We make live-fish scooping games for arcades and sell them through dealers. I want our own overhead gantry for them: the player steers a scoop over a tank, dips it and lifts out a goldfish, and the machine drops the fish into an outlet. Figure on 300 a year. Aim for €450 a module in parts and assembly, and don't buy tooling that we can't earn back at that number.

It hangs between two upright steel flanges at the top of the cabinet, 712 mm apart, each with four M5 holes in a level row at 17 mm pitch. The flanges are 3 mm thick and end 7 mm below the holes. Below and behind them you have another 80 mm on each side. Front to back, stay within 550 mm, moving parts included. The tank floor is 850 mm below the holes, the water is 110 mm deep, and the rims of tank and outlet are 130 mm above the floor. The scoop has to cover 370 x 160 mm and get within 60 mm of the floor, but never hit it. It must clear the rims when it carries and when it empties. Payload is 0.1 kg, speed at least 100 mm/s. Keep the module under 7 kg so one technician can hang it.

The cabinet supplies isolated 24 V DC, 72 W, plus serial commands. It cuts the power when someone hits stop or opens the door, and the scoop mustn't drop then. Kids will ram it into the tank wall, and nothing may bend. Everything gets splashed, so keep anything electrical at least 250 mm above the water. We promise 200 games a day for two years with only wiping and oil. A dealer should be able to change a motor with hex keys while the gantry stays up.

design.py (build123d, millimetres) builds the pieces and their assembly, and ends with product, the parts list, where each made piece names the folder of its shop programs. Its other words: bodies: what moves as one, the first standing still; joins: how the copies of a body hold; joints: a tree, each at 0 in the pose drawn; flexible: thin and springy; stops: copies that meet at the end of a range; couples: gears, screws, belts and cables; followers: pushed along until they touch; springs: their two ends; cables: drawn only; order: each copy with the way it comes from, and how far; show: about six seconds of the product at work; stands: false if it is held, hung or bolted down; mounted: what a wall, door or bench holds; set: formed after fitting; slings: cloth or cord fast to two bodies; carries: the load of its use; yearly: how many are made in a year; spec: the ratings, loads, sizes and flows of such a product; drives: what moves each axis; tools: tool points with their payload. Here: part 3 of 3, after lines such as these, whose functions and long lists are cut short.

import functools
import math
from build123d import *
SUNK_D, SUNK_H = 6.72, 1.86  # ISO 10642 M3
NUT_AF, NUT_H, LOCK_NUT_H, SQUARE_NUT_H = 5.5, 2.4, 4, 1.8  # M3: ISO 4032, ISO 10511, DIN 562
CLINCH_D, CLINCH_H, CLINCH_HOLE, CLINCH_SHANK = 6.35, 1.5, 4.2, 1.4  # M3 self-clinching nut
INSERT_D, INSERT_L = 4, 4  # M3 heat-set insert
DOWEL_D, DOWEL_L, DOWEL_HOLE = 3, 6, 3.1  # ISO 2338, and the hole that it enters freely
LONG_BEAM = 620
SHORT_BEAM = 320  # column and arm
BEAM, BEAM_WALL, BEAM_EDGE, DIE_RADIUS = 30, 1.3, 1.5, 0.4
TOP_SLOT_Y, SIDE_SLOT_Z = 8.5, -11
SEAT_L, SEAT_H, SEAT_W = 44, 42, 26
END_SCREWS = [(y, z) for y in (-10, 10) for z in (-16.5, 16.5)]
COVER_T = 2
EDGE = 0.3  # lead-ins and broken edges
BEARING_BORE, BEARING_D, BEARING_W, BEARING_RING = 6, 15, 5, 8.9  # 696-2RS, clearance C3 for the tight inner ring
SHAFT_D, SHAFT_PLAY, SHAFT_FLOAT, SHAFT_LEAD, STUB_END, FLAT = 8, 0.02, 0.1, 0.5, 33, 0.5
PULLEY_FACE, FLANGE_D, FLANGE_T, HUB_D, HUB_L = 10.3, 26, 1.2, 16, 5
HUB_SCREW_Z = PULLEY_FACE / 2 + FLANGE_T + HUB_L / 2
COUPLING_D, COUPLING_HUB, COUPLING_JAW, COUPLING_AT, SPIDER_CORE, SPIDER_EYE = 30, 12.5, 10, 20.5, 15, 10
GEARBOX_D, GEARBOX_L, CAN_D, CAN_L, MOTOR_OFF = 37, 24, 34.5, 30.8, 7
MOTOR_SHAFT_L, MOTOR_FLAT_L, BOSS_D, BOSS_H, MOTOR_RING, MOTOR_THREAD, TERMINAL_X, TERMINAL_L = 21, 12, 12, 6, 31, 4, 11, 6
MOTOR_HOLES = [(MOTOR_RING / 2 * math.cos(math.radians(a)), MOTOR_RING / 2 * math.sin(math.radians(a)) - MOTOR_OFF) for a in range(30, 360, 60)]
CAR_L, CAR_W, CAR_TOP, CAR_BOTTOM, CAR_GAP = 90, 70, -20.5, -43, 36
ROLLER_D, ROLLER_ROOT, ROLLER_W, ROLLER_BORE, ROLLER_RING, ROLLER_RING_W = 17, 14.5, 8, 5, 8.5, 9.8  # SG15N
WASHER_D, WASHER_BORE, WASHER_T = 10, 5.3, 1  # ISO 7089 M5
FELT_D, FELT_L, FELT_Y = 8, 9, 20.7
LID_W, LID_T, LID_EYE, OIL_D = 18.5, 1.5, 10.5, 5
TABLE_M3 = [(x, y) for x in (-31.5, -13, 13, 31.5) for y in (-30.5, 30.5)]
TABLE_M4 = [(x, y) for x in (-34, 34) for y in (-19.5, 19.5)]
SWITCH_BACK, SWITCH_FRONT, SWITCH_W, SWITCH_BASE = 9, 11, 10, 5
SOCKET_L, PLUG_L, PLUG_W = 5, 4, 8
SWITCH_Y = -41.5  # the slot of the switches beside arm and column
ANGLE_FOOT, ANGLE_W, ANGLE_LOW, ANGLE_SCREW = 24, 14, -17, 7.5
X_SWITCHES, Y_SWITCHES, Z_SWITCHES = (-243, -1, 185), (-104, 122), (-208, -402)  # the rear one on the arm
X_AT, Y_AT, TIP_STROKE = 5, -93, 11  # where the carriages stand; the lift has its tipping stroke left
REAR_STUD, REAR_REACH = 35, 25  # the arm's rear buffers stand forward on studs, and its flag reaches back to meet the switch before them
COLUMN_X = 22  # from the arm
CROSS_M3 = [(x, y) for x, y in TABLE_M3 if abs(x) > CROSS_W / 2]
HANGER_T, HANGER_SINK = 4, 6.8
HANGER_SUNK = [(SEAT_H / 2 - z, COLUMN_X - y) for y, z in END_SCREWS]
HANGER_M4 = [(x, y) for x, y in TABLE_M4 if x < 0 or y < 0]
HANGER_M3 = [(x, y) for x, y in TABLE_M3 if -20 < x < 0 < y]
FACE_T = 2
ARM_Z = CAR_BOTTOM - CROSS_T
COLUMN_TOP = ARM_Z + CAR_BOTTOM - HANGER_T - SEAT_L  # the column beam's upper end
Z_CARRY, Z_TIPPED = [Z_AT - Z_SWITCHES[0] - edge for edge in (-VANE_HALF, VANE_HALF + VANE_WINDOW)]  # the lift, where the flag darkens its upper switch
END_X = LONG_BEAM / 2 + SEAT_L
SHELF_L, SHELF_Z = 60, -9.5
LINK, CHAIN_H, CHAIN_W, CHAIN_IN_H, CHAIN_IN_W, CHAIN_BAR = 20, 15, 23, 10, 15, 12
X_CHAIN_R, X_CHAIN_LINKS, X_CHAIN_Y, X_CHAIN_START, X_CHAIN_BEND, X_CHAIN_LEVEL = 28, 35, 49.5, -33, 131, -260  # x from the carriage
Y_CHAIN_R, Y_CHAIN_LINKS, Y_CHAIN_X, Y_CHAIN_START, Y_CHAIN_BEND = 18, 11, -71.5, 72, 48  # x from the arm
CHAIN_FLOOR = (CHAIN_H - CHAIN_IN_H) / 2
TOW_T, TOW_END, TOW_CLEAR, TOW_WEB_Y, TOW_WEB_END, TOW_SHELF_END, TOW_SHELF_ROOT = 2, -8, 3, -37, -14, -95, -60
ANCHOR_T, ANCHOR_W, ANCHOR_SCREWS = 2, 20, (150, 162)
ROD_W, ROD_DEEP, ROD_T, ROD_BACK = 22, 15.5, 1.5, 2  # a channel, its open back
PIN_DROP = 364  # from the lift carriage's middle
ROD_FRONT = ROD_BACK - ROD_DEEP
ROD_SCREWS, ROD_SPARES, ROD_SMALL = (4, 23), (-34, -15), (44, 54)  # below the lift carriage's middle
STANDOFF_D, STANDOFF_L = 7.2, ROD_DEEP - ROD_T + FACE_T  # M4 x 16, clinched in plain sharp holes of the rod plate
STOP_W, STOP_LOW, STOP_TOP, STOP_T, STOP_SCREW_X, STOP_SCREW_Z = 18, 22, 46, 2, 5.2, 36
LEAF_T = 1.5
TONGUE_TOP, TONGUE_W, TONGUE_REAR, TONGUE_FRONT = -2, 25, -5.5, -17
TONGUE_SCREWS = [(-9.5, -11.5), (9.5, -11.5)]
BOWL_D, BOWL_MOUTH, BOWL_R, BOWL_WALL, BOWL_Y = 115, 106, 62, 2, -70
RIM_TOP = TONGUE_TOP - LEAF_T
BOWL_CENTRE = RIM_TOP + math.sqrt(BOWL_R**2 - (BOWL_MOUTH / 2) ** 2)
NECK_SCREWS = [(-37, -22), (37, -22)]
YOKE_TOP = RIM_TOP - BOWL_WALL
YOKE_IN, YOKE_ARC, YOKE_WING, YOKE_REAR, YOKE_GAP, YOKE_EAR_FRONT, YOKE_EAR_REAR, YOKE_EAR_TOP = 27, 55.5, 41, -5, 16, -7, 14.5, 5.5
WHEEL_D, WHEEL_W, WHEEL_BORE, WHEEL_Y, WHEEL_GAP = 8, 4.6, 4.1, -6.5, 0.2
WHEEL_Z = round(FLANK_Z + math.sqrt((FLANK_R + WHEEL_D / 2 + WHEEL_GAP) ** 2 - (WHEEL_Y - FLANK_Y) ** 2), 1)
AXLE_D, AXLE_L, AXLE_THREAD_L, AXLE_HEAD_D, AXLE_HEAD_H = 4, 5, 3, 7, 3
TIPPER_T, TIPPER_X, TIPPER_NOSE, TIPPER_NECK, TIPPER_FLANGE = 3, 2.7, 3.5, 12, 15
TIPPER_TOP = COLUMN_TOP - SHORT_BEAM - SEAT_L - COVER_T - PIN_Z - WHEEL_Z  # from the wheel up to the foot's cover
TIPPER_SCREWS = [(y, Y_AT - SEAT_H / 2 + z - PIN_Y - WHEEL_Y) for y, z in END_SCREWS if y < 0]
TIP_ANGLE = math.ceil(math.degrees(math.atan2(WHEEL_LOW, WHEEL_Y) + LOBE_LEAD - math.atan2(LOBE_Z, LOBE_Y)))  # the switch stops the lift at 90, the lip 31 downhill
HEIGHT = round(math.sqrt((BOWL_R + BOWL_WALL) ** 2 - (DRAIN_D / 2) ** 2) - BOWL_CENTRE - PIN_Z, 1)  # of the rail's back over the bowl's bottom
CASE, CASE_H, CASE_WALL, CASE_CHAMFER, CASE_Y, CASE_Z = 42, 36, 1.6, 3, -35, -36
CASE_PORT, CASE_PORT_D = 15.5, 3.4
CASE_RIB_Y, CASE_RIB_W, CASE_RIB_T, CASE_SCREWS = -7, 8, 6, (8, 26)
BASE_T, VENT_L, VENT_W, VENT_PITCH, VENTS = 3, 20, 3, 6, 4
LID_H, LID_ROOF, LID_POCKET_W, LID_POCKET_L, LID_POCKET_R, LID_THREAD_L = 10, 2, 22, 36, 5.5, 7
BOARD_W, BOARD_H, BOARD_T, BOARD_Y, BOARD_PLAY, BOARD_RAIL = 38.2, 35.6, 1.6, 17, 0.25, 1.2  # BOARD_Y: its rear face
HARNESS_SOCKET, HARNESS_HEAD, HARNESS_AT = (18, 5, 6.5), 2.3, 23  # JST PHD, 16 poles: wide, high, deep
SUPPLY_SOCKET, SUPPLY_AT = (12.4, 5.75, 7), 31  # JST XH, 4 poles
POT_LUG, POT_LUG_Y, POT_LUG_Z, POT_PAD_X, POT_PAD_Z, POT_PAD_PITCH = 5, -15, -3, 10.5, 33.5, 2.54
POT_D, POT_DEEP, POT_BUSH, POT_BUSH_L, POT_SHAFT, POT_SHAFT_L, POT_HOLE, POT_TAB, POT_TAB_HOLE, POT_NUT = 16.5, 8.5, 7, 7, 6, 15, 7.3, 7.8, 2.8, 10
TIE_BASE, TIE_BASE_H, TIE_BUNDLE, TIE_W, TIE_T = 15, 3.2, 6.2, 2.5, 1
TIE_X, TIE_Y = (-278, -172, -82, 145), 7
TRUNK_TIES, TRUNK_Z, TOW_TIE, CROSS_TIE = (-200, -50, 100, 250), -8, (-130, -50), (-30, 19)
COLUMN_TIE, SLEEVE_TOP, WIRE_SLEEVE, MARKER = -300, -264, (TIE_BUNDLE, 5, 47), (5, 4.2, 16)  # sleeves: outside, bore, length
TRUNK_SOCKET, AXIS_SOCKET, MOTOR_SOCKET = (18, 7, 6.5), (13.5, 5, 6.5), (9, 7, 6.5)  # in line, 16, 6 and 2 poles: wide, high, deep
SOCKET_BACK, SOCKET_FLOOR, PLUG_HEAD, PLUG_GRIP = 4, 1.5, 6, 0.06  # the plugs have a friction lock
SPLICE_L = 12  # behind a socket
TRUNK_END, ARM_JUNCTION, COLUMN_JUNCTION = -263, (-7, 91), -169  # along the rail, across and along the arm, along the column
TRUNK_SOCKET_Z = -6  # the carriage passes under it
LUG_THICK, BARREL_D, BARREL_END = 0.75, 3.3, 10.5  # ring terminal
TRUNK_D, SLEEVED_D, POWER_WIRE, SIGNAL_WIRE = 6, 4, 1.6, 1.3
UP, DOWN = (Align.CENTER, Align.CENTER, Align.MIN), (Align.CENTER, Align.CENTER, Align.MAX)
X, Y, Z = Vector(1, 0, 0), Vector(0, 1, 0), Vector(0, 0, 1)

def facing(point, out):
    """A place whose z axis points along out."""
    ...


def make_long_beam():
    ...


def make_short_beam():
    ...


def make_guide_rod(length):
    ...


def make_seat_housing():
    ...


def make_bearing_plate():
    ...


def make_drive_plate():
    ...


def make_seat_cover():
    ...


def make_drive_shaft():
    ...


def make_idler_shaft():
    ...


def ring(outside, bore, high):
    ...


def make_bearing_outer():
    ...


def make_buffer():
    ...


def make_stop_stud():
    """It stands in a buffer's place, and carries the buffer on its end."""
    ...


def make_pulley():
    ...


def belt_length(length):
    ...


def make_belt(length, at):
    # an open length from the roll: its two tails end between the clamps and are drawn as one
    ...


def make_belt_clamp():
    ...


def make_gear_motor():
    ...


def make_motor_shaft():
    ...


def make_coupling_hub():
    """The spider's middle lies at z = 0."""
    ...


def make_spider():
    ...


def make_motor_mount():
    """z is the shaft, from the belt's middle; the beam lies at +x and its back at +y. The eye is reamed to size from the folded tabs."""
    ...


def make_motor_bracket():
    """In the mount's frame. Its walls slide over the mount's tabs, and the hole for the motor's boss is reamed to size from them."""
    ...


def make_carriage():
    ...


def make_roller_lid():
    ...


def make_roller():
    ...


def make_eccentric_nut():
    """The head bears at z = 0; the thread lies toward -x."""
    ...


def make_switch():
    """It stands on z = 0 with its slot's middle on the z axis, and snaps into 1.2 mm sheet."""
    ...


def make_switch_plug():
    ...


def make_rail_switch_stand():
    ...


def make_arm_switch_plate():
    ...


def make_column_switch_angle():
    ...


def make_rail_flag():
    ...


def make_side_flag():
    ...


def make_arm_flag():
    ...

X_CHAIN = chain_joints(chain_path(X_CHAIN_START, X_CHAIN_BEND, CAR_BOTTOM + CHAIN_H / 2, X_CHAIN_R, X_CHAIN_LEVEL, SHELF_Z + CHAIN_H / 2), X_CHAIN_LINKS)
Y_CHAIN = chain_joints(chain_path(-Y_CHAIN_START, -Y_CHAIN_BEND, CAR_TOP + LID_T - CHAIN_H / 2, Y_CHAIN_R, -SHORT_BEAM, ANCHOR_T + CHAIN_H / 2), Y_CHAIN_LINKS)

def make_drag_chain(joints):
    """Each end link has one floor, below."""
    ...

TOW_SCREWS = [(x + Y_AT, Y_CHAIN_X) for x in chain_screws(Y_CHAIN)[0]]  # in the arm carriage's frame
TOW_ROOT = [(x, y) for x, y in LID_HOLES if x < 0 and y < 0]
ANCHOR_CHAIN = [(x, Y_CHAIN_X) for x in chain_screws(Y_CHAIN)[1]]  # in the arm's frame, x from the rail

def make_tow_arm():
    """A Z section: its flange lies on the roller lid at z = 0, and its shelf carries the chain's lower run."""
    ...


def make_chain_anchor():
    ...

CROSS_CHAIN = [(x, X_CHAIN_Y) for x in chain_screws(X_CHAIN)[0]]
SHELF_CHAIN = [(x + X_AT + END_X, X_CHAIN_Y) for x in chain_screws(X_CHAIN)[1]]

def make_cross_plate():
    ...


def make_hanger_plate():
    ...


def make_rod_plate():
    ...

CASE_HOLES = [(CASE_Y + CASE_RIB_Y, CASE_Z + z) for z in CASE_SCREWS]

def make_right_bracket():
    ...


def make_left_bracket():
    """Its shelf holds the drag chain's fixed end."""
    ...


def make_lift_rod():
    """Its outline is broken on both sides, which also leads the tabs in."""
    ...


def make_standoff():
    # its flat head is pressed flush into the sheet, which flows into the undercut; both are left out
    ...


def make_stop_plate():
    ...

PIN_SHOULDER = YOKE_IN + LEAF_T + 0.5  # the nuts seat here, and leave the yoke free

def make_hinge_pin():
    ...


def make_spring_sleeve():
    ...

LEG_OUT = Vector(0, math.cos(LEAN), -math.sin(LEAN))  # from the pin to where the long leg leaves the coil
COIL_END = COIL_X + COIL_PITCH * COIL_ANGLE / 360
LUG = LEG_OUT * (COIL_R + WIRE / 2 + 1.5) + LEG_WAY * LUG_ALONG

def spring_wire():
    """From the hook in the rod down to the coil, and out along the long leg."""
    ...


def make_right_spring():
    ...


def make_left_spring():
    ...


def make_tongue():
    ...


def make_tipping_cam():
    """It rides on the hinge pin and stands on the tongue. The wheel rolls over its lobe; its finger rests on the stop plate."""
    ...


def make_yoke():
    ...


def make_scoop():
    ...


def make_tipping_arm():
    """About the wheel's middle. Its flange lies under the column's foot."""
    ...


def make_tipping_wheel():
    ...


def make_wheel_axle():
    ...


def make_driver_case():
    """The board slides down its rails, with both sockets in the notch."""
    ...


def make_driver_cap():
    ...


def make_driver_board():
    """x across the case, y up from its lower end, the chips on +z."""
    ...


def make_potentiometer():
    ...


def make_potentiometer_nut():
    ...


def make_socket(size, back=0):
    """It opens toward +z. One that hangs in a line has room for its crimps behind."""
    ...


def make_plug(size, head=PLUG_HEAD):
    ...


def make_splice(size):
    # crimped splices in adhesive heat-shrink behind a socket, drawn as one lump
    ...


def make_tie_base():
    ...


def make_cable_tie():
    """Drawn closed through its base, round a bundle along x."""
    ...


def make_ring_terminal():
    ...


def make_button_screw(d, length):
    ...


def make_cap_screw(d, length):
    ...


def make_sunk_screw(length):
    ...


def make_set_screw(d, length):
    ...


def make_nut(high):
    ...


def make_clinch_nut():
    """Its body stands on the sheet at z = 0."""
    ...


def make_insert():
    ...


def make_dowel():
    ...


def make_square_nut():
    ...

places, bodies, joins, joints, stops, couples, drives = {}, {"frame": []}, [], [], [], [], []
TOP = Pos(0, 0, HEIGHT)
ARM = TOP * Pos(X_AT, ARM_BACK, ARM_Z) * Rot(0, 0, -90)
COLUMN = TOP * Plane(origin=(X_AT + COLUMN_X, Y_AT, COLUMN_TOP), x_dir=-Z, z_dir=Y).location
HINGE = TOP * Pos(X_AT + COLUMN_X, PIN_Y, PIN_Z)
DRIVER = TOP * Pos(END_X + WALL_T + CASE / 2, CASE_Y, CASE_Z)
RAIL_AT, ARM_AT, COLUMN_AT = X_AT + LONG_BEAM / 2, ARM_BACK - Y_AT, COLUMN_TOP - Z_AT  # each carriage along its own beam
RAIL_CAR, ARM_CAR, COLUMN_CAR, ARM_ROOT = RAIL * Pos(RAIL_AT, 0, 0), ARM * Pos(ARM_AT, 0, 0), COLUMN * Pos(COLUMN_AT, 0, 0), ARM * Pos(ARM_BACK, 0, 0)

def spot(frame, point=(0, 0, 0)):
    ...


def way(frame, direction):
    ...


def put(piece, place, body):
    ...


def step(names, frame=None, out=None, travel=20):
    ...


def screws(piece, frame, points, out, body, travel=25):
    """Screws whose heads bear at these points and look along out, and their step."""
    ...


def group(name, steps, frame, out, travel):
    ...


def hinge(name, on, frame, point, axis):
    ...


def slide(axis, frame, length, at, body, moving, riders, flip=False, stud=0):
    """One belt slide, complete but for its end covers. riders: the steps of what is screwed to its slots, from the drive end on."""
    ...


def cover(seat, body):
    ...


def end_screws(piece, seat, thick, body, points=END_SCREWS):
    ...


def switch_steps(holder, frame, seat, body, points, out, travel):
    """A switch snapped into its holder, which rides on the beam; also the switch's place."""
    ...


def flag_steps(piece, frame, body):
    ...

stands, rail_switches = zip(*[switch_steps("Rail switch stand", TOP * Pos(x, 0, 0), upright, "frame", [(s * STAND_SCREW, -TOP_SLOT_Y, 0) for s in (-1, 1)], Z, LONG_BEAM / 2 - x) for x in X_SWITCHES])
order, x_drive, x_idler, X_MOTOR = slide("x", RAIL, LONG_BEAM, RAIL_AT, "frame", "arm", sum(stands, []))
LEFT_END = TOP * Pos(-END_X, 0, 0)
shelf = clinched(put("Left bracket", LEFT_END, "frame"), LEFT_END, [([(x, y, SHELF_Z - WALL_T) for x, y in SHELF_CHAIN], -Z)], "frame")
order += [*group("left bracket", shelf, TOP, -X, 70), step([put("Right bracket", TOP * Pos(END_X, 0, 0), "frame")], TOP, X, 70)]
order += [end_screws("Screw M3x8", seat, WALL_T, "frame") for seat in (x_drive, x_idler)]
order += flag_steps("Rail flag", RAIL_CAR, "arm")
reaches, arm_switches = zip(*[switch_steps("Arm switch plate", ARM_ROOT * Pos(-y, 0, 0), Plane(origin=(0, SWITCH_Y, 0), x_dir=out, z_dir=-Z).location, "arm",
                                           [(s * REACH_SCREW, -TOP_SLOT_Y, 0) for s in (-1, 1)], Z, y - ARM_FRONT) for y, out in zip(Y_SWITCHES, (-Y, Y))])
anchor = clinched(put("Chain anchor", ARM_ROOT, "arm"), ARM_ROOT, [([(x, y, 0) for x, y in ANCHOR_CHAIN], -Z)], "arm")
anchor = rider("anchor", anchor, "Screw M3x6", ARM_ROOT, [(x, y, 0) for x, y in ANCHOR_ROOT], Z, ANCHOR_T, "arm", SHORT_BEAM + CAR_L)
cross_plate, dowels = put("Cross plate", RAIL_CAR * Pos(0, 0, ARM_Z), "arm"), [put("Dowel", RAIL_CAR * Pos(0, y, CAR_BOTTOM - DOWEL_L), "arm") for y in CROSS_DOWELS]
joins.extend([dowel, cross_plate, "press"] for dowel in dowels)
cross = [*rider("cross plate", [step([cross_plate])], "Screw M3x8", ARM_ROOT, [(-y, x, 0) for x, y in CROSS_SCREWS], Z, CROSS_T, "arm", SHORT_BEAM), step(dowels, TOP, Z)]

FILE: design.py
arm_steps, y_drive, y_idler, Y_MOTOR = slide("y", ARM, SHORT_BEAM, ARM_AT, "arm", "column", [*anchor, *reaches[1], *cross, *reaches[0]], flip=True, stud=REAR_STUD)
for seat in (y_drive, y_idler):
    arm_steps += [cover(seat, "arm"), end_screws("Screw M3x8", seat, COVER_T, "arm")]
arm_steps += flag_steps("Arm flag", ARM_CAR, "column")

# The column
angles, column_switches = zip(*[switch_steps("Column switch angle", COLUMN * Pos(COLUMN_TOP - z, 0, 0), Plane(origin=(0, SWITCH_Y, 0), x_dir=-Y, z_dir=-Z).location, "column",
                                             [(s * ANGLE_SCREW, -BEAM / 2, SIDE_SLOT_Z) for s in (-1, 1)], -Y, SHORT_BEAM - COLUMN_TOP + z) for z in Z_SWITCHES])
column_steps, _, z_idler, Z_MOTOR = slide("z", COLUMN, SHORT_BEAM, COLUMN_AT, "column", "lift", sum(angles, []))
column_steps += flag_steps("Side flag", COLUMN_CAR, "lift")
WHEEL = HINGE * Pos(0, WHEEL_Y, WHEEL_Z)
tipper = [step([put("Tipping arm", WHEEL, "column")]), step([put("Tipping wheel", WHEEL * facing((0, 0, 0), X), "tipping wheel")], WHEEL, -X), screws("Wheel axle", WHEEL, [(TIPPER_X, 0, 0)], -X, "column")]
hinge("tipping wheel", "column", WHEEL, (0, 0, 0), X)
column_steps += [cover(z_idler, "column"), end_screws("Screw M3x8", z_idler, COVER_T, "column", [(y, z) for y, z in END_SCREWS if y > 0]), *group("tipper", tipper, WHEEL, -Z, 30),
                 screws("Screw M3x10", WHEEL, [(x, y, TIPPER_TOP - TIPPER_T) for x, y in TIPPER_SCREWS], -Z, "column")]
hanger = ARM_CAR * Pos(0, 0, CAR_BOTTOM)
column_steps += [step([put("Hanger plate", hanger, "column")], TOP, Z), screws("Sunk screw M3x10", hanger, [(x, y, (SUNK_D - HANGER_SINK) / 2) for x, y in HANGER_SUNK], Z, "column")]
face_z = CAR_BOTTOM - FACE_T
rod_plate, standoffs = put("Rod plate", COLUMN_CAR * Pos(0, 0, face_z), "lift"), [put("Standoff", COLUMN_CAR * Pos(x, 0, CAR_BOTTOM), "lift") for x in ROD_SCREWS]
joins.extend([standoff, rod_plate, "crimp"] for standoff in standoffs)  # clinched
column_steps += [*group("rod plate", [step([rod_plate]), step(standoffs, COLUMN, Z)], COLUMN, -Z, 20),
                 screws("Yellow screw M3x8", COLUMN_CAR, [(x, y, face_z) for x, y in TABLE_M3], -Z, "lift"), screws("Screw M4x8", COLUMN_CAR, [(x, y, face_z) for x, y in TABLE_M4], -Z, "lift")]
arm_steps += [*group("column", column_steps, TOP, -Z, 40), screws("Screw M4x10", hanger, [(x, y, -HANGER_T) for x, y in HANGER_M4], -Z, "column"), screws("Screw M3x10", hanger, [(x, y, -HANGER_T) for x, y in HANGER_M3], -Z, "column")]
order += [*group("arm", arm_steps, TOP, -Z, 60), screws("Screw M3x10", RAIL_CAR, [(x, y, ARM_Z) for x, y in CROSS_M3], -Z, "arm")]
order += [step([put("X drag chain", RAIL_CAR * Pos(0, X_CHAIN_Y, 0), "frame")], TOP, Z, 80),
          screws("Screw M3x6", LEFT_END, [(x, y, SHELF_Z + CHAIN_FLOOR) for x, y in SHELF_CHAIN], Z, "frame"),
          step([put("Nut M3", RAIL_CAR * Pos(x, y, CAR_BOTTOM + CHAIN_FLOOR) * Rot(0, 0, 30), "arm") for x, y in CROSS_CHAIN], TOP, Z, 15),
          screws("Screw M3x10", RAIL_CAR, [(x, y, ARM_Z) for x, y in CROSS_CHAIN], -Z, "arm")]
TOW = ARM_CAR * Pos(0, 0, CAR_TOP + LID_T)
order += [{"put": [put("Tow arm", TOW, "column")], "path": [[0, 0, 4], [0, 5, 0], [-80, 0, 0]]}, screws("Screw M3x8", TOW, [(x, y, TOW_T) for x, y in TOW_ROOT], Z, "column"),
          step([put("Y drag chain", ARM_ROOT * Pos(0, Y_CHAIN_X, 0), "arm")], ARM, -Y, 40),
          screws("Screw M3x6", ARM_ROOT, [(x, y, ANCHOR_T + CHAIN_FLOOR) for x, y in ANCHOR_CHAIN], Z, "arm"),
          step([put("Nut M3", TOW * Pos(x, y, CHAIN_FLOOR - CHAIN_H) * Rot(0, 0, 30), "column") for x, y in TOW_SCREWS], TOP, Z, 15),
          screws("Screw M3x8", TOW, [(x, y, -CHAIN_H - TOW_T) for x, y in TOW_SCREWS], -Z, "column")]

# The rod with its bowl
tongue, cam = put("Tongue", HINGE, "scoop"), put("Tipping cam", HINGE, "scoop")
joins.append([cam, tongue, "weld"])  # TIG, along both sides of the tenon
bowl = [step([put("Yoke", HINGE, "scoop")]), step([put("Scoop", HINGE, "scoop")], TOP, Z, 50), screws("Screw M3x8", HINGE, [(x, y, RIM_TOP) for x, y in NECK_SCREWS], Z, "scoop"),
        *group("tongue", [step([tongue]), step([cam], TOP, Z)], TOP, Z, 20), screws("Screw M3x10", HINGE, [(x, y, TONGUE_TOP) for x, y in TONGUE_SCREWS], Z, "scoop"),
        screws("Lock nut M3", HINGE, [(x, y, YOKE_TOP - LEAF_T) for x, y in NECK_SCREWS + TONGUE_SCREWS], -Z, "scoop", 10)]
for s in (-1, 1):  # the springs' long legs bear on these screws; a nut locks each in its ear
    bowl += [screws("Screw M3x8", HINGE, [(s * (YOKE_IN + LEAF_T), LUG.Y, LUG.Z)], s * X, "scoop"), screws("Nut M3", HINGE, [(s * YOKE_IN, LUG.Y, LUG.Z)], -s * X, "scoop", 10)]
rod_steps = [step([put("Lift rod", HINGE, "lift")]), step([put("Stop plate", HINGE * Plane.XZ.offset(-ROD_FRONT).location, "lift")], TOP, -Y),
             screws("Screw M3x4", HINGE, [(s * STOP_SCREW_X, ROD_FRONT - STOP_T, STOP_SCREW_Z) for s in (-1, 1)], -Y, "lift")]
for s, piece in ((-1, "Left spring"), (1, "Right spring")):
    rod_steps += [step([put(piece, HINGE, "lift")], TOP, s * X, 30), step([put("Spring sleeve", HINGE * facing((s * (ROD_W / 2 + EDGE), 0, 0), s * X), "lift")], TOP, s * X, 30)]
rod_steps += [*group("bowl", bowl, TOP, -Z, 60), step([put("Hinge pin", HINGE * facing((0, 0, 0), X), "lift")], TOP, X, 75)]
rod_steps += [screws("Lock nut M3", HINGE, [(s * PIN_SHOULDER, 0, 0)], s * X, "lift") for s in (-1, 1)]
# The rod plate's screws are tightened last, with the cam centred under the wheel.
order += [{"group": "rod", "steps": rod_steps}, {"put": ["@rod"], "path": [[0, -2 * FACE_T, 0], [0, 0, -15], [0, -60, 0]]}, screws("Screw M4x8", HINGE, [(0, ROD_FRONT, PIN_DROP - drop) for drop in ROD_SCREWS], -Y, "lift", 30)]
joints.append({"name": "tip", "type": "hinge", "on": "lift", "moves": "scoop", "at": spot(HINGE), "axis": [1, 0, 0], "range": [0, TIP_ANGLE]})
stops.append({"joint": "tip", "at": 0, "between": [cam, "Stop plate-1"]})

# The driver unit hangs outside the right bracket, below the slots, which bolt to a leg of the cabinet's top frame
BOARD = DRIVER * Plane.XZ.offset(-BOARD_Y).location
sockets = [DRIVER * Plane(origin=(0, BOARD_Y, z), x_dir=X, z_dir=Y).location for z in (HARNESS_AT, SUPPLY_AT)]
POT = DRIVER * Pos(0, 0, CASE_H + LID_H - LID_ROOF)
board = [step([put("Driver board", BOARD, "frame")]), step([put(piece, place, "frame") for piece, place in zip(("Harness socket", "Supply socket"), sockets)], TOP, Y)]
cap = [step([put("Driver cap", DRIVER * Pos(0, 0, CASE_H), "frame")]), step([put("Potentiometer", POT, "frame")], TOP, -Z, 30), step([put("Potentiometer nut", POT * Pos(0, 0, LID_ROOF), "frame")], TOP, Z)]
case, inserts = put("Driver case", DRIVER, "frame"), screws("Insert M3", DRIVER, [(-CASE / 2, CASE_RIB_Y, z) for z in CASE_SCREWS], -X, "frame", 10)
joins.extend([insert, case, "press"] for insert in inserts["put"])  # set hot
EARTH = [TOP * Plane(origin=(END_X, *CASE_HOLES[0]), x_dir=-Y, z_dir=-X).location, DRIVER * Plane(origin=(CASE_PORT, 0, -BASE_T), x_dir=X, z_dir=-Z).location]
lugs = [[step([put("Ring terminal", place, "frame")], place, Z), screws(piece, place, [(0, 0, LUG_THICK)], Z, "frame", 55)] for place, piece in zip(EARTH, ("Black screw M3x6", "Cap screw M3x45"))]
unit = [step([case]), inserts, *group("board", board, TOP, Z, 45), *group("cap", cap, TOP, Z, 30), screws("Cap screw M3x45", DRIVER, [(-CASE_PORT, 0, -BASE_T)], -Z, "frame", 55), *lugs[1]]
order += [*group("driver", unit, TOP, X, 30), screws("Black screw M3x6", TOP, [(END_X, *CASE_HOLES[1])], -X, "frame"), *lugs[0], step([put("Harness plug", sockets[0], "frame")], TOP, Y)]
joins += [["Harness socket-1", "Driver board-1", "solder"], ["Supply socket-1", "Driver board-1", "solder"], ["Harness plug-1", "Harness socket-1", "press"]]


# ================================================================ harness
def seen(frame, point):
    """A point of a frame, in the gantry's own coordinates."""
    return (frame * Pos(*point)).position - Z * HEIGHT


def connector(kind, size, body, point, out, up, on=None, spliced=False):
    """A socket with its plug toward out, stuck on a beam or hanging in its wires; where the wires leave the one and the other."""
    place = TOP * Plane(origin=point, x_dir=up.cross(out), z_dir=out).location
    socket, plug = put(f"{kind} socket", place, body), put(f"{kind} plug", place, body)
    joins.extend([[plug, socket, "press"]] + [[socket, on, "glue"]] * bool(on))  # a friction lock, and foam tape under the socket
    steps = [step([socket]), step([plug], place, Z)]
    if spliced:
        splice = put(f"{kind} splice", place, body)
        joins.append([splice, socket, "glue"])  # the heat-shrink's adhesive lining
        steps.append(step([splice], place, -Z))
    order.extend(group(socket.lower(), steps, place, Y, 12))
    return seen(place, (0, 0, -SOCKET_BACK - SPLICE_L * spliced)), seen(place, (0, 0, size[2] + PLUG_HEAD))


def tie(place, body, on, path=None):
    """An adhesive base with its tie; the middle of what it holds."""
    base, loop = put("Tie base", place, body), put("Cable tie", place, body)
    joins.extend([[base, on, "glue"], [loop, base, "tie"]])
    order.extend([{"put": [base], "path": path} if path else step([base], place, Z, 10), {"put": [loop], "in_place": "tied"}])
    return seen(place, (0, 0, TIE_BASE_H + TIE_BUNDLE / 2))


def sleeve(piece, body, run):
    """A sleeve on a straight run of wire, just past its first corner."""
    start, end = [Vector(p[:3]) for p in run]
    place = TOP * facing(start, end - start) * Pos(0, 0, 4)
    order.append(step([put(piece, place, body)], place, Z, 4))
    return run


def lead(d, colour, *runs, bend=3.5, shift=Vector()):
    """A cable along the corners of its runs (body, corner, ...), each rounded by bend diameters, or by its own fourth number, as far as there is room."""
    marks = [(run[0], Vector(tuple(p)[:3]) + shift, (*p, bend * d)[3]) for run in runs for p in run[1:]]
    legs = [b[1] - a[1] for a, b in zip(marks, marks[1:])]
    ways = [leg.normalized() for leg in legs]
    cuts = [0, *[mark[2] * math.tan(math.radians(a.get_angle(b)) / 2) for mark, a, b in zip(marks[1:], ways, ways[1:])], 0]
    room = [1, *[min((leg.length - 0.5) / max(a + b, 0.1), 1) for leg, a, b in zip(legs, cuts, cuts[1:])], 1]
    through = [(marks[0][0], marks[0][1] - ways[0] * shift.dot(ways[0]), ways[0])]
    for k, (body, corner, _) in enumerate(marks[1:-1], 1):
        cut = cuts[k] * min(room[k], room[k + 1])
        through += [(body, corner - ways[k - 1] * cut, ways[k - 1])] + [(body, corner + ways[k] * cut, ways[k])] * (cut > 0.2)
    through.append((marks[-1][0], marks[-1][1] - ways[-1] * shift.dot(ways[-1]), ways[-1]))
    return {"d": d, "finish": f"{colour} plastic", "through": [[body, spot(TOP, p), way(TOP, ahead)] for body, p, ahead in through]}


def wires(d, colours, *runs, bend=10):
    return [lead(d, colour, *runs, bend=bend, shift=Vector(1, 1, 1) * 0.6 * d * (k - (len(colours) - 1) / 2)) for k, colour in enumerate(colours)]


def loom(*runs):
    """The six loose wires that feed an axis through the chains."""
    round_about = Plane(origin=(0, 0, 0), z_dir=(1, 1, 1))
    return [lead(SIGNAL_WIRE, colour, *runs, bend=12, shift=round_about.from_local_coords(X.rotate(Axis.Z, 60 * k) * 1.2 * SIGNAL_WIRE))
            for k, colour in enumerate(("red", "black", "orange", "blue", "white", "grey"))]


def to_switch(place, out):
    """The last corner before a switch's plug, and the plug's end."""
    return [seen(place, (SWITCH_FRONT + SOCKET_L + PLUG_L + ahead, 0, SWITCH_BASE / 2)) for ahead in (out, 0)]


def motor_leads(body, face, start, *routes):
    """Red and black, from the motor's own plug to its two terminals."""
    tip = -GEARBOX_L - CAN_L - TERMINAL_L
    return [lead(POWER_WIRE, colour, (body, start, *route, *[seen(face, (s * TERMINAL_X, -MOTOR_OFF, tip - out)) for out in (7, 0)]), bend=12)
            for colour, s, route in zip(("red", "black"), (1, -1), routes)]


PAIR, TRIPLE = ("red", "black"), ("red", "black", "orange")
fan, trunk_end = connector("Trunk", TRUNK_SOCKET, "frame", (TRUNK_END, (BEAM + TRUNK_SOCKET[1]) / 2, TRUNK_SOCKET_Z), X, Y, "Long beam-1", True)
arm_fan, arm_inlet = connector("Axis", AXIS_SOCKET, "arm", (X_AT + ARM_JUNCTION[0], ARM_JUNCTION[1], ARM_Z + AXIS_SOCKET[1] / 2), -X, Z, "Short beam-1", True)
column_fan, column_inlet = connector("Axis", AXIS_SOCKET, "column", (X_AT + COLUMN_X, Y_AT + AXIS_SOCKET[1] / 2, COLUMN_JUNCTION), Z, Y, "Short beam-2", True)
# The plugs of the rail's and the lift's motor hang in their own wires.
x_feed, x_tail = connector("Motor", MOTOR_SOCKET, "frame", (-346, -68, 7), -Y, Z)
y_feed, y_tail = connector("Motor", MOTOR_SOCKET, "arm", (X_AT + (BEAM + MOTOR_SOCKET[1]) / 2, 130, ARM_Z - MOTOR_SOCKET[0] / 2), Y, X, "Short beam-1")
z_feed, z_tail = connector("Motor", MOTOR_SOCKET, "column", (110, -98, -197), Z, -Y)
top_ties = [tie(TOP * Pos(x, TIE_Y, 0), "frame", "Long beam-1") for x in TIE_X]
trunk_ties = [tie(TOP * Plane(origin=(x, BEAM / 2, TRUNK_Z), x_dir=X, z_dir=Y).location, "frame", "Long beam-1") for x in TRUNK_TIES]
tow_tie = tie(TOW * Pos(*TOW_TIE, -CHAIN_H), "column", "Tow arm-1")
cross_tie = tie(RAIL_CAR * Pos(*CROSS_TIE, ARM_Z) * Rot(180, 0, 90), "arm", cross_plate, [[0, 0, -5], [0, -25, 0], [-80, 0, 0]])

column_tie = tie(COLUMN * Plane(origin=(COLUMN_TOP - COLUMN_TIE, -BEAM / 2, TRUNK_Z), x_dir=X, z_dir=-Y).location, "column", "Short beam-2")
sleeved = sleeve("Wire sleeve", "column", [(column_tie.X, column_tie.Y, SLEEVE_TOP, 10), (column_tie.X, column_tie.Y, -332, 30)])
low_marked = sleeve("Marker sleeve", "column", [(76, -90, -366, 3), (56, -90, -392, 6)])
front_marked = sleeve("Marker sleeve", "arm", [(*to_switch(arm_switches[0], 4)[0], 12), (-90, -107, -66, 20)])


def in_x_chain(y):
    """The frame's and the arm's share of a loom in the long chain."""
    low, bend = CAR_BOTTOM + CHAIN_H / 2, X_AT + X_CHAIN_BEND + X_CHAIN_R - 1
    return [(X_AT + X_CHAIN_LEVEL, y, SHELF_Z + CHAIN_H / 2)], [(bend, y, low + 2 * X_CHAIN_R + 1, X_CHAIN_R - 1), (bend, y, low, X_CHAIN_R - 1)]


# Rails. +24 V, 3 A, isolated, from the cabinet on the four-pole socket (+24 V, 0 V, two serial lines), through a 2 A fuse; the cabinet's stop button
#   and door switch cut it by a relay, which stops all three motors. A 26 V suppressor takes what the motors give back, and blows the fuse on a reversed supply.
#   +5 V, 1 A, from the converter on the board (42 V in at most): controller, switches, potentiometer.
# Motors, 24 V, 0.35 A rated, 1 A stalled; no brakes and no encoders. Each has a DRV8870 bridge with a shunt, which limits X and Y to 0.42 A and Z to 0.61 A:
#   1.5 A in all at most. The controller reads the shunts, and switches off a motor that has stood at its limit for 0.3 s.
#   X: U1, trunk cores 2 and 4, red and black pair, two-pole plug. Y: U2, cores 8 and 10, arm loom. Z: U3, cores 14 and 16, column loom.
#   The lift and its catch ask 0.09 N m; the gearbox takes an estimated 0.11 N m to be turned backward, and so holds them without power.
# Switches, 5 V, 15 mA each, on the controller's pulled-up inputs, with +5 V on trunk core 6 and 0 V on 12 and 15; a broken wire reads as a limit.
#   X left, home, right: cores 1, 3 and 5, three wires each along the rail. Y front and rear: cores 7 and 9, arm loom. Z upper and lower: cores 11 and 13, column loom.
#   Rising, the lift's flag darkens the upper switch at carrying height and clears it as the wheel meets the cam; the lift creeps on, and stops
#   Homing first lowers the lift out of the tipping stroke. X creeps to the left; if it meets the buffers before a switch, its shunt shows that, and it turns back.
#   Before every rise the controller draws the scoop back on X and Y, free of any wall.
#   Going down, it lowers the reference of the lift's bridge from 5 V to 1.4 V, which holds Z to 0.17 A and 10 N.
# The trunk has 16 cores and each loom 6 loose high-flex wires, all of 0.14 mm2 (2 A); plugs bear 3 A. The speed potentiometer has three wires to the board.
# Each contact takes one wire. Crimped splices behind the sockets branch the 5 V rail: at the trunk's, +5 V into five wires and 0 V into three and two;
#   at the arm's and the column's, each into two.
# The yellow lead bonds the driver's cap, by one of its screws, to the bracket, which the cabinet earths and which is bare under the terminal.
# The looms are tied to combs on the chains' end links, which are left out
(y_fixed, y_moving), (z_fixed, z_moving) = in_x_chain(X_CHAIN_Y + CHAIN_IN_W / 4), in_x_chain(X_CHAIN_Y - CHAIN_IN_W / 4)
outlet, chain_x, chain_z = seen(sockets[0], (0, 0, HARNESS_SOCKET[2] + HARNESS_HEAD)), X_AT + Y_CHAIN_X, [ARM_Z + Y_CHAIN[k][1] for k in (0, -1)]
chain_bend = Y_CHAIN_BEND - Y_CHAIN_R + 1.5
cables = [
    lead(TRUNK_D, "black", ("frame", outlet, (outlet.X, 35, -19), (338, 35, -19), (300, *tuple(trunk_ties[0])[1:]), trunk_ties[0] - X * 15, trunk_end + X * 15, trunk_end), bend=4),
    *loom(("frame", fan - Z * 3, (-296, 21, -11), (-320, 23, 9), (-345, 23, 9), (-345, *y_fixed[0][1:]), *y_fixed),
          ("arm", *y_moving, (-44, *y_moving[1][1:3]), (-44, arm_inlet.Y, arm_inlet.Z), arm_inlet)),
    *loom(("frame", fan + Z * 3, (-292, 20, -5), (-316, 19, 16), (-341, 19, 16), (-341, *z_fixed[0][1:]), *z_fixed),
          ("arm", *z_moving, (-51, *z_moving[1][1:3]), (-51, 160, chain_z[1]), (-38, 185, chain_z[1]), (-38, 207, chain_z[1]), (chain_x, 207, chain_z[1]), (chain_x, 190, chain_z[1])),
          ("column", (chain_x, chain_bend, chain_z[1], Y_CHAIN_R - 1), (chain_x, chain_bend, chain_z[0], Y_CHAIN_R - 1), (chain_x, 85, chain_z[0]), (tow_tie.X, 85, tow_tie.Z), tow_tie - Y * 20,
           (-54, -34, -76), (-44, -46, -104), (column_inlet.X, -66, -108), column_inlet + Z * 22, column_inlet)),
    *wires(POWER_WIRE, PAIR, ("frame", fan + Z * 6, (-296, 19, -2), (-316, 12, 7), (-342, 6, 7), (-347, -18, 29), (-348, -46, 30), x_feed + Y * 14, x_feed)),
    *motor_leads("frame", X_MOTOR, x_tail, *[[x_tail - Y * 12, (x, -131, 2)] for x in (-331, -329)]),
    *wires(POWER_WIRE, PAIR, ("arm", arm_fan, (y_feed.X, arm_fan.Y, arm_fan.Z), y_feed)),
    *motor_leads("arm", Y_MOTOR, y_tail, *[[y_tail + Y * ahead, (135, 172, -42)] for ahead in (20, 22)]),
    *wires(POWER_WIRE, PAIR[::-1], ("column", column_fan, column_fan - Z * 16, (60, -86, -203), (92, -86, -218), z_feed - Z * 14, z_feed)),
    *motor_leads("column", Z_MOTOR, z_tail, [z_tail + Z * 20, (114, -98, -115), (128, -106, -94), (156, -110, -94)], [z_tail + Z * 22, (113, -98, -133), (156, -104, -127)]),
    *[wire for k, (x, place) in enumerate(zip(X_SWITCHES, rail_switches)) for wire in wires(SIGNAL_WIRE, TRIPLE, (
        "frame", fan + Z * 2 * k, (-298, 20, 2 * k - 3), (-322, 15, 8), (-349, 13, 9 + 5 * k), (-347, 8, 24 + 8 * k), (-322, 7, 14 + 4 * k), (-296, TIE_Y, 10),
        *[p + Vector(ahead, k - 1, 1 - k + rise) for p in top_ties if p.X < x for ahead, rise in ((-6, 0), (6, 0), (30, 3))[:2 + (p.X + 60 < x)]],
        (x + 2, TIE_Y, 6), (x + 2, TIE_Y, 39), *to_switch(place, 6)))],
    lead(SLEEVED_D, "#8d9183", ("arm", to_switch(arm_switches[0], 0)[1], *front_marked, (-96, -110, -96), (-76, -116, -112), (-46, -104, -107), (-47, -70, -90),
                                (-47, -70, -49), (cross_tie.X, -52, -49), cross_tie - Y * 40, cross_tie + Y * 59, (-12, 78, -19), (32, 76, -17), arm_fan + Vector(16, -4, 0), arm_fan - Y * 4), bend=8),
    lead(POWER_WIRE, "grey", ("arm", arm_fan + Y * 4, arm_fan + Vector(9, 4, 0), arm_fan + Vector(9, 6, 12), (-11, 102, -33), (-11, 102, -49.5), *to_switch(arm_switches[1], 5.5))),
    *wires(SIGNAL_WIRE, ("white", "black", "red"), ("column", column_fan + X * 3, column_fan + Vector(3, 1, -25), (60, -86, -250), (100, -88, -226), *to_switch(column_switches[0], 9))),
    *wires(SIGNAL_WIRE, ("black", "white", "red"), ("column", column_fan - X * 3, column_fan + Vector(-3, 1, -35), (47, -88, -244), *sleeved, *low_marked, (56, -87, -406),
                                                    (96, -87, -411), *to_switch(column_switches[1], 8)), bend=14),
    lead(POWER_WIRE, "#c9a81e", ("frame", *[seen(EARTH[0], (BARREL_END + out, 0, BARREL_D / 2)) for out in (0, 9)], (402, -60, 13), (409, CASE_Y, -10), *[seen(EARTH[1], (BARREL_END + out, 0, BARREL_D / 2)) for out in (9, 0)])),
    *[lead(1, colour, ("frame", seen(POT, (k * POT_LUG, POT_LUG_Y, POT_LUG_Z)), seen(DRIVER, (k * POT_LUG, POT_LUG_Y, POT_PAD_Z)),
                       *[seen(DRIVER, (POT_PAD_X + k * POT_PAD_PITCH, y, POT_PAD_Z)) for y in (BOARD_Y / 2, BOARD_Y - BOARD_T)])) for k, colour in enumerate(("black", "white", "red"), -1)],
]


def unit_of(name, material, finish, grams, threads=()):
    entry = {"bought": name, "material": material, "finish": finish, "grams": grams}
    return entry | {"threads": [{"male": male, "d": d, "pitch": pitch, "from": list(a), "to": list(b)} for male, d, pitch, a, b in threads]} if threads else entry


def made(folder, material, finish):
    return {"folder": folder, "material": material, "finish": finish}


def stock(name, finish="stainless steel"):
    return {"bought": name, "finish": finish}


if __name__ == "__main__":
    def copies(piece, shape):
        return [place * shape for place in places[piece]]

    assembly = Compound(children=[
        *copies("Long beam", make_long_beam()),  # Long beam
        *copies("Short beam", make_short_beam()),  # Short beam
        *copies("Long guide rod", make_guide_rod(LONG_BEAM)),  # Long guide rod
        *copies("Short guide rod", make_guide_rod(SHORT_BEAM)),  # Short guide rod
        *copies("Seat housing", make_seat_housing()),  # Seat housing
        *copies("Bearing plate", make_bearing_plate()),  # Bearing plate
        *copies("Drive plate", make_drive_plate()),  # Drive plate
        *copies("Seat cover", make_seat_cover()),  # Seat cover
        *copies("Buffer", make_buffer()),  # Buffer
        *copies("Stop stud", make_stop_stud()),  # Stop stud
        *copies("Drive shaft", make_drive_shaft()),  # Drive shaft
        *copies("Idler shaft", make_idler_shaft()),  # Idler shaft
        *copies("Bearing outer ring", make_bearing_outer()),  # Bearing outer ring
        *copies("Bearing inner ring", ring(BEARING_RING, BEARING_BORE, BEARING_W)),  # Bearing inner ring
        *copies("Pulley", make_pulley()),  # Pulley
        *copies("X belt", make_belt(LONG_BEAM, RAIL_AT)),  # X belt
        *copies("Y belt", make_belt(SHORT_BEAM, ARM_AT)),  # Y belt
        *copies("Z belt", make_belt(SHORT_BEAM, COLUMN_AT)),  # Z belt
        *copies("Belt clamp", make_belt_clamp()),  # Belt clamp
        *copies("Gear motor", make_gear_motor()),  # Gear motor
        *copies("Motor shaft", make_motor_shaft()),  # Motor shaft
        *copies("Coupling hub", make_coupling_hub()),  # Coupling hub
        *copies("Coupling spider", make_spider()),  # Coupling spider
        *copies("Motor mount", make_motor_mount()),  # Motor mount
        *copies("Motor bracket", make_motor_bracket()),  # Motor bracket
        *copies("Carriage", make_carriage()),  # Carriage
        *copies("Roller lid", make_roller_lid()),  # Roller lid
        *copies("Roller", make_roller()),  # Roller
        *copies("Roller ring", ring(ROLLER_RING, ROLLER_BORE, ROLLER_RING_W)),  # Roller ring
        *copies("Roller washer", ring(WASHER_D, WASHER_BORE, WASHER_T)),  # Roller washer
        *copies("Eccentric nut", make_eccentric_nut()),  # Eccentric nut
        *copies("Oil felt", Cylinder(FELT_D / 2, FELT_L, align=UP)),  # Oil felt
        *copies("Optical switch", make_switch()),  # Optical switch
        *copies("Switch plug", make_switch_plug()),  # Switch plug
        *copies("Rail switch stand", make_rail_switch_stand()),  # Rail switch stand
        *copies("Arm switch plate", make_arm_switch_plate()),  # Arm switch plate
        *copies("Column switch angle", make_column_switch_angle()),  # Column switch angle
        *copies("Rail flag", make_rail_flag()),  # Rail flag
        *copies("Side flag", make_side_flag()),  # Side flag
        *copies("Arm flag", make_arm_flag()),  # Arm flag
        *copies("X drag chain", make_drag_chain(X_CHAIN)),  # X drag chain
        *copies("Y drag chain", make_drag_chain(Y_CHAIN)),  # Y drag chain
        *copies("Tow arm", make_tow_arm()),  # Tow arm
        *copies("Chain anchor", make_chain_anchor()),  # Chain anchor
        *copies("Cross plate", make_cross_plate()),  # Cross plate
        *copies("Hanger plate", make_hanger_plate()),  # Hanger plate
        *copies("Rod plate", make_rod_plate()),  # Rod plate
        *copies("Left bracket", make_left_bracket()),  # Left bracket
        *copies("Right bracket", make_right_bracket()),  # Right bracket
        *copies("Lift rod", make_lift_rod()),  # Lift rod
        *copies("Standoff", make_standoff()),  # Standoff
        *copies("Stop plate", make_stop_plate()),  # Stop plate
        *copies("Hinge pin", make_hinge_pin()),  # Hinge pin
        *copies("Spring sleeve", make_spring_sleeve()),  # Spring sleeve
        *copies("Left spring", make_left_spring()),  # Left spring
        *copies("Right spring", make_right_spring()),  # Right spring
        *copies("Tongue", make_tongue()),  # Tongue
        *copies("Tipping cam", make_tipping_cam()),  # Tipping cam
        *copies("Yoke", make_yoke()),  # Yoke
        *copies("Scoop", make_scoop()),  # Scoop
        *copies("Tipping arm", make_tipping_arm()),  # Tipping arm
        *copies("Tipping wheel", make_tipping_wheel()),  # Tipping wheel
        *copies("Wheel axle", make_wheel_axle()),  # Wheel axle
        *copies("Driver case", make_driver_case()),  # Driver case
        *copies("Driver cap", make_driver_cap()),  # Driver cap
        *copies("Driver board", make_driver_board()),  # Driver board
        *copies("Harness socket", make_socket(HARNESS_SOCKET)),  # Harness socket
        *copies("Supply socket", make_socket(SUPPLY_SOCKET)),  # Supply socket
        *copies("Harness plug", make_plug(HARNESS_SOCKET, HARNESS_HEAD)),  # Harness plug
        *copies("Trunk socket", make_socket(TRUNK_SOCKET, SOCKET_BACK)),  # Trunk socket
        *copies("Trunk plug", make_plug(TRUNK_SOCKET)),  # Trunk plug
        *copies("Trunk splice", make_splice(TRUNK_SOCKET)),  # Trunk splice
        *copies("Axis socket", make_socket(AXIS_SOCKET, SOCKET_BACK)),  # Axis socket
        *copies("Axis plug", make_plug(AXIS_SOCKET)),  # Axis plug
        *copies("Axis splice", make_splice(AXIS_SOCKET)),  # Axis splice
        *copies("Motor socket", make_socket(MOTOR_SOCKET, SOCKET_BACK)),  # Motor socket
        *copies("Motor plug", make_plug(MOTOR_SOCKET)),  # Motor plug
        *copies("Tie base", make_tie_base()),  # Tie base
        *copies("Cable tie", make_cable_tie()),  # Cable tie
        *copies("Wire sleeve", ring(*WIRE_SLEEVE)),  # Wire sleeve
        *copies("Marker sleeve", ring(*MARKER)),  # Marker sleeve
        *copies("Ring terminal", make_ring_terminal()),  # Ring terminal
        *copies("Potentiometer", make_potentiometer()),  # Potentiometer
        *copies("Potentiometer nut", make_potentiometer_nut()),  # Potentiometer nut
        *copies("Screw M3x4", make_button_screw(3, 4)),  # Screw M3x4
        *copies("Screw M3x5", make_button_screw(3, 5)),  # Screw M3x5
        *copies("Screw M3x6", make_button_screw(3, 6)),  # Screw M3x6
        *copies("Black screw M3x6", make_button_screw(3, 6)),  # Black screw M3x6
        *copies("Screw M3x8", make_button_screw(3, 8)),  # Screw M3x8
        *copies("Yellow screw M3x8", make_button_screw(3, 8)),  # Yellow screw M3x8
        *copies("Screw M3x10", make_button_screw(3, 10)),  # Screw M3x10
        *copies("Screw M3x12", make_button_screw(3, 12)),  # Screw M3x12
        *copies("Screw M4x8", make_button_screw(4, 8)),  # Screw M4x8
        *copies("Screw M4x10", make_button_screw(4, 10)),  # Screw M4x10
        *copies("Screw M5x20", make_button_screw(5, 20)),  # Screw M5x20
        *copies("Cap screw M3x12", make_cap_screw(3, 12)),  # Cap screw M3x12
        *copies("Cap screw M3x45", make_cap_screw(3, 45)),  # Cap screw M3x45
        *copies("Cap screw M4x16", make_cap_screw(4, 16)),  # Cap screw M4x16
        *copies("Sunk screw M3x10", make_sunk_screw(10)),  # Sunk screw M3x10
        *copies("Set screw M3x4", make_set_screw(3, 4)),  # Set screw M3x4
        *copies("Set screw M3x10", make_set_screw(3, 10)),  # Set screw M3x10
        *copies("Set screw M4x10", make_set_screw(4, 10)),  # Set screw M4x10
        *copies("Dowel", make_dowel()),  # Dowel
        *copies("Insert M3", make_insert()),  # Insert M3
        *copies("Square nut", make_square_nut()),  # Square nut
        *copies("Clinch nut", make_clinch_nut()),  # Clinch nut
        *copies("Nut M3", make_nut(NUT_H)),  # Nut M3
        *copies("Lock nut M3", make_nut(LOCK_NUT_H)),  # Lock nut M3
    ])

MOTOR = "gear motor 37 mm, 24 V, 100 rpm, 0.35 N m"
COUPLING = "jaw coupling 30 x 35, bores 6 and 6"
ROLLER = "grooved track roller bearing SG15N, 5 x 17 x 8, sealed"
SWITCH = "slotted optical switch 5 V, snap-in, with 3-pole plug"
PROFILE, PLATE, SHEET, STAINLESS = "aluminium 6063-T6", "aluminium 6061-T6", "aluminium 5052-H32", "stainless steel 304"
BLACK, SATIN, PAINT, BRUSHED = "#24272c anodised aluminium", "#b5ada3 anodised aluminium", "black paint", "#9a9382 stainless steel"

hook, leg = spring_wire() @ 0, X * COIL_END + LUG - LEG_OUT * 1.5  # where a spring bears on the rod, and on its screw in the yoke

product = {
    "name": "Fish-scooping gantry",
    "yearly": 300,
    "pieces": {
        "Long beam": made("long_beam", PROFILE, SATIN) | {"set": True},
        "Short beam": made("short_beam", PROFILE, SATIN) | {"set": True},
        "Seat housing": made("seat_housing", PROFILE, BLACK),
        "Bearing plate": made("bearing_plate", PLATE, BLACK),
        "Drive plate": made("drive_plate", PLATE, BLACK),
        "Seat cover": made("seat_cover", SHEET, BLACK),
        "Drive shaft": made("drive_shaft", "stainless steel 303", "stainless steel"),
        "Idler shaft": made("idler_shaft", "stainless steel 303", "stainless steel"),
        "Stop stud": made("stop_stud", "stainless steel 303", "stainless steel"),
        "Belt clamp": made("belt_clamp", PLATE, "aluminium"),
        "Motor mount": made("motor_mount", "steel DC01", PAINT),
        "Motor bracket": made("motor_bracket", SHEET, BLACK),
        "Carriage": made("carriage", PROFILE, BLACK),
        "Roller lid": made("roller_lid", SHEET, BLACK),
        "Eccentric nut": made("eccentric_nut", "stainless steel 303", "stainless steel"),
        "Rail switch stand": made("rail_switch_stand", STAINLESS, "stainless steel"),
        "Arm switch plate": made("arm_switch_plate", STAINLESS, "stainless steel"),
        "Column switch angle": made("column_switch_angle", "steel DC01", "#e0cc20 paint"),
        "Rail flag": made("rail_flag", STAINLESS, "stainless steel"),
        "Side flag": made("side_flag", STAINLESS, "stainless steel"),
        "Arm flag": made("arm_flag", STAINLESS, "stainless steel"),
        "Tow arm": made("tow_arm", SHEET, "aluminium"),
        "Chain anchor": made("chain_anchor", SHEET, "aluminium"),
        "Cross plate": made("cross_plate", PLATE, "aluminium"),
        "Hanger plate": made("hanger_plate", PLATE, BLACK),
        "Rod plate": made("rod_plate", STAINLESS, BRUSHED),
        "Left bracket": made("left_bracket", "steel DC01", PAINT),
        "Right bracket": made("right_bracket", "steel DC01", PAINT),
        "Lift rod": made("lift_rod", STAINLESS, BRUSHED),
        "Stop plate": made("stop_plate", "acetal (POM)", "black plastic"),
        "Hinge pin": made("hinge_pin", "stainless steel 303", "stainless steel"),
        "Spring sleeve": made("spring_sleeve", "acetal (POM)", "black plastic"),
        "Left spring": made("left_spring", "stainless spring steel 301", "stainless steel") | {"flexible": True},
        "Right spring": made("right_spring", "stainless spring steel 301", "stainless steel") | {"flexible": True},
        "Tongue": made("tongue", STAINLESS, "stainless steel"),
        "Tipping cam": made("tipping_cam", STAINLESS, "stainless steel"),
        "Yoke": made("yoke", STAINLESS, "stainless steel"),
        "Scoop": made("scoop", "PP", "#ecdf08 plastic"),
        "Tipping arm": made("tipping_arm", STAINLESS, "stainless steel"),
        "Tipping wheel": made("tipping_wheel", "acetal (POM)", "black plastic"),
        "Driver case": made("driver_case", "PA12", "black plastic"),
        "Driver cap": made("driver_cap", PLATE, "aluminium"),
        "Driver board": made("driver_board", "FR4", "green"),
        "Long guide rod": unit_of("hardened and ground shaft 6 h6 x 619, chromed", "steel", "chrome", 137),
        "Short guide rod": unit_of("hardened and ground shaft 6 h6 x 319, chromed", "steel", "chrome", 71),
        "Buffer": unit_of("push-in buffer 8 x 8, polyurethane", "rubber", "#c8702a rubber", 0.5),
        "Bearing outer ring": {"bought": "BEARING 696"},
        "Bearing inner ring": {"bought": "BEARING 696"},
        "Pulley": unit_of("timing pulley HTD 3M, 24 teeth, 9 mm belt, bore 8, short hub", "aluminium 6061", "aluminium", 13, [(False, 3, 0.5, out * SHAFT_D / 2 + Z * HUB_SCREW_Z, out * HUB_D / 2 + Z * HUB_SCREW_Z) for out in (-X, Y)]),
        **{f"{axis} belt": unit_of(f"timing belt round-tooth 3 mm, 9 wide, open, {belt_length(length)} long", "rubber", "black rubber", round(0.04 * (length + SEAT_L))) | {"flexible": True}
           for axis, length in (("X", LONG_BEAM), ("Y", SHORT_BEAM), ("Z", SHORT_BEAM))},
        "Gear motor": unit_of(MOTOR, "steel", "zinc steel", 158, [(False, 3, 0.5, (x, y, 0), (x, y, -MOTOR_THREAD)) for x, y in MOTOR_HOLES]),
        "Motor shaft": unit_of(MOTOR, "steel", "steel", 7),
        "Coupling hub": unit_of(COUPLING, "aluminium 6061", "aluminium", 25, [(False, 4, 0.7, *[(-r / 2, 0, -(COUPLING_JAW + COUPLING_HUB) / 2) for r in (BEARING_BORE, COUPLING_D)])]),
        "Coupling spider": unit_of(COUPLING, "TPU", "#e8622a plastic", 4),

        "Roller": unit_of(ROLLER, "bearing steel", "steel", 7),
        "Roller ring": unit_of(ROLLER, "bearing steel", "steel", 3),
        "Roller washer": stock("ISO7089 M5"),
        "Oil felt": unit_of("oil felt plug 8 x 9", "felt", "dark grey felt", 0.2),
        "Optical switch": unit_of(SWITCH, "PC", "black plastic", 1.5),
        "Switch plug": unit_of(SWITCH, "PA6", "white plastic", 0.2),
        "X drag chain": unit_of(f"drag chain 10 x 15, R{X_CHAIN_R}, {X_CHAIN_LINKS} opening links with end links", "PA6", "black plastic", 110),
        "Y drag chain": unit_of(f"drag chain 10 x 15, R{Y_CHAIN_R}, {Y_CHAIN_LINKS} opening links with end links", "PA6", "black plastic", 35),
        "Standoff": unit_of(f"self-clinching standoff M4 x {STANDOFF_L:g}, flush head, hardened stainless", "stainless steel", "stainless steel", 3.7, [(False, 4, 0.7, (0, 0, 0), (0, 0, -STANDOFF_L))]),
        "Wheel axle": unit_of("shoulder screw 4 x 5, M3, stainless", "stainless steel", "stainless steel", 1.5, [(True, 3, 0.5, (0, 0, 0), (0, 0, -AXLE_THREAD_L))]),
        "Harness socket": unit_of("board socket JST PHD, 16 poles, 3 A", "PA6", "white plastic", 0.8),
        "Supply socket": unit_of("board socket JST XH, 4 poles, 3 A", "PA6", "white plastic", 0.5),
        "Harness plug": unit_of("crimp plug JST PHD, 16 poles, keyed, 3 A", "PA6", "white plastic", 1),
        **{f"{kind} {half}": unit_of(f"wire-to-wire {half}, {poles} poles, keyed, 3 A", "PA6", "white plastic", 0.3 + poles / 20) for kind, poles in (("Trunk", 16), ("Axis", 6), ("Motor", 2)) for half in ("socket", "plug")},
        **{f"{kind} splice": unit_of(f"{count} crimp splices in adhesive heat-shrink", "PVC", "black plastic", 0.4 * count) for kind, count in (("Trunk", 3), ("Axis", 2))},
        "Tie base": unit_of("self-adhesive tie base 15 x 15", "PA6", "white plastic", 0.4),
        "Cable tie": unit_of("cable tie 2.5 x 100", "PA6", "white plastic", 0.2) | {"flexible": True},
        "Wire sleeve": unit_of("insulating sleeving, bore 5, cut to 47", "PVC", "#5a2a34 plastic", 0.6),
        "Marker sleeve": unit_of("wire marker sleeve, bore 4.2, 16 long", "PVC", "white plastic", 0.1),
        "Ring terminal": unit_of("crimp ring terminal M3, 0.5 to 1.5 mm2, bare", "copper", "tin", 0.5),
        "Potentiometer": unit_of("rotary potentiometer 16 mm, 10k linear, shaft 15, M7", "zinc steel", "zinc steel", 8, [(True, POT_BUSH, 0.75, (0, 0, 1), (0, 0, POT_BUSH_L))]),
        "Potentiometer nut": unit_of("panel nut M7 x 0.75", "brass", "nickel", 0.7, [(False, POT_BUSH, 0.75, (0, 0, 0), (0, 0, 2))]),
        **{f"Screw {size}": stock(f"ISO7380 {size}") for size in ("M3x4", "M3x5", "M3x6", "M3x8", "M3x10", "M3x12", "M4x8", "M4x10", "M5x20")},
        "Black screw M3x6": stock("ISO7380 M3x6", "blackened steel"),
        "Yellow screw M3x8": stock("ISO7380 M3x8", "brass"),
        **{f"Cap screw {size}": stock(f"ISO4762 {size}") for size in ("M3x12", "M3x45", "M4x16")},
        "Sunk screw M3x10": stock("ISO10642 M3x10"),
        **{f"Set screw {size}": stock(f"ISO4026 {size}") for size in ("M3x4", "M3x10", "M4x10")},
        "Dowel": stock(f"ISO2338 {DOWEL_D}x{DOWEL_L}"),
        "Insert M3": stock(f"INSERT M3x{INSERT_L}", "brass"),
        "Square nut": unit_of("square nut DIN 562 M3", "stainless steel", "stainless steel", 0.35, [(False, 3, 0.5, (0, 0, 0), (0, 0, -SQUARE_NUT_H))]),
        "Clinch nut": unit_of("self-clinching nut M3, for sheet from 1.4, hardened stainless", "stainless steel", "stainless steel", 0.35, [(False, 3, 0.5, (0, 0, -CLINCH_SHANK), (0, 0, CLINCH_H))]),
        "Nut M3": stock("ISO4032 M3"),
        "Lock nut M3": stock("ISO10511 M3"),
    },
    "bodies": bodies,
    "joins": joins,
    "joints": joints,
    "stops": stops,
    "couples": couples,
    "followers": [{"joint": "tip", "between": [cam, "Tipping wheel-1"], "toward": -1}],
    "springs": [{"copy": f"{side} spring-1", "from": ["lift", spot(HINGE, (s * hook.X, hook.Y, hook.Z))], "to": ["scoop", spot(HINGE, (s * leg.X, leg.Y, leg.Z))]} for s, side in ((-1, "Left"), (1, "Right"))],
    "slings": [["X drag chain-1", "frame", "arm"], ["Y drag chain-1", "arm", "column"]],  # chains of stiff hinged links that roll
    "drives": drives,
    "tools": [{"on": "Scoop-1", "at": spot(HINGE, (0, BOWL_Y, BOWL_CENTRE - BOWL_R)), "payload_kg": 0.1}],
    "cables": cables,
    "order": order,
    "show": [{"move": {"x": -130, "y": -110}, "seconds": 1.1}, {"move": {"z": 170}, "seconds": 1.5}, {"move": {"x": -70, "y": -50}, "seconds": 0.5}, {"move": {"z": Z_CARRY}, "seconds": 1.3},
             {"move": {"x": 110, "y": 0}, "seconds": 1.5}, {"move": {"z": 0}, "seconds": 0.3}, {"move": {"z": Z_TIPPED}, "seconds": 0.7}, {"move": {"z": 0}, "seconds": 0.5}],
    "carries": [{"on": ["Scoop-1"], "newtons": 1}],
    "stands": False,
    "mounted": ["Left bracket-1", "Right bracket-1"],
    "spec": {"grams": 5700, "volts": 24, "watts": 72},
}
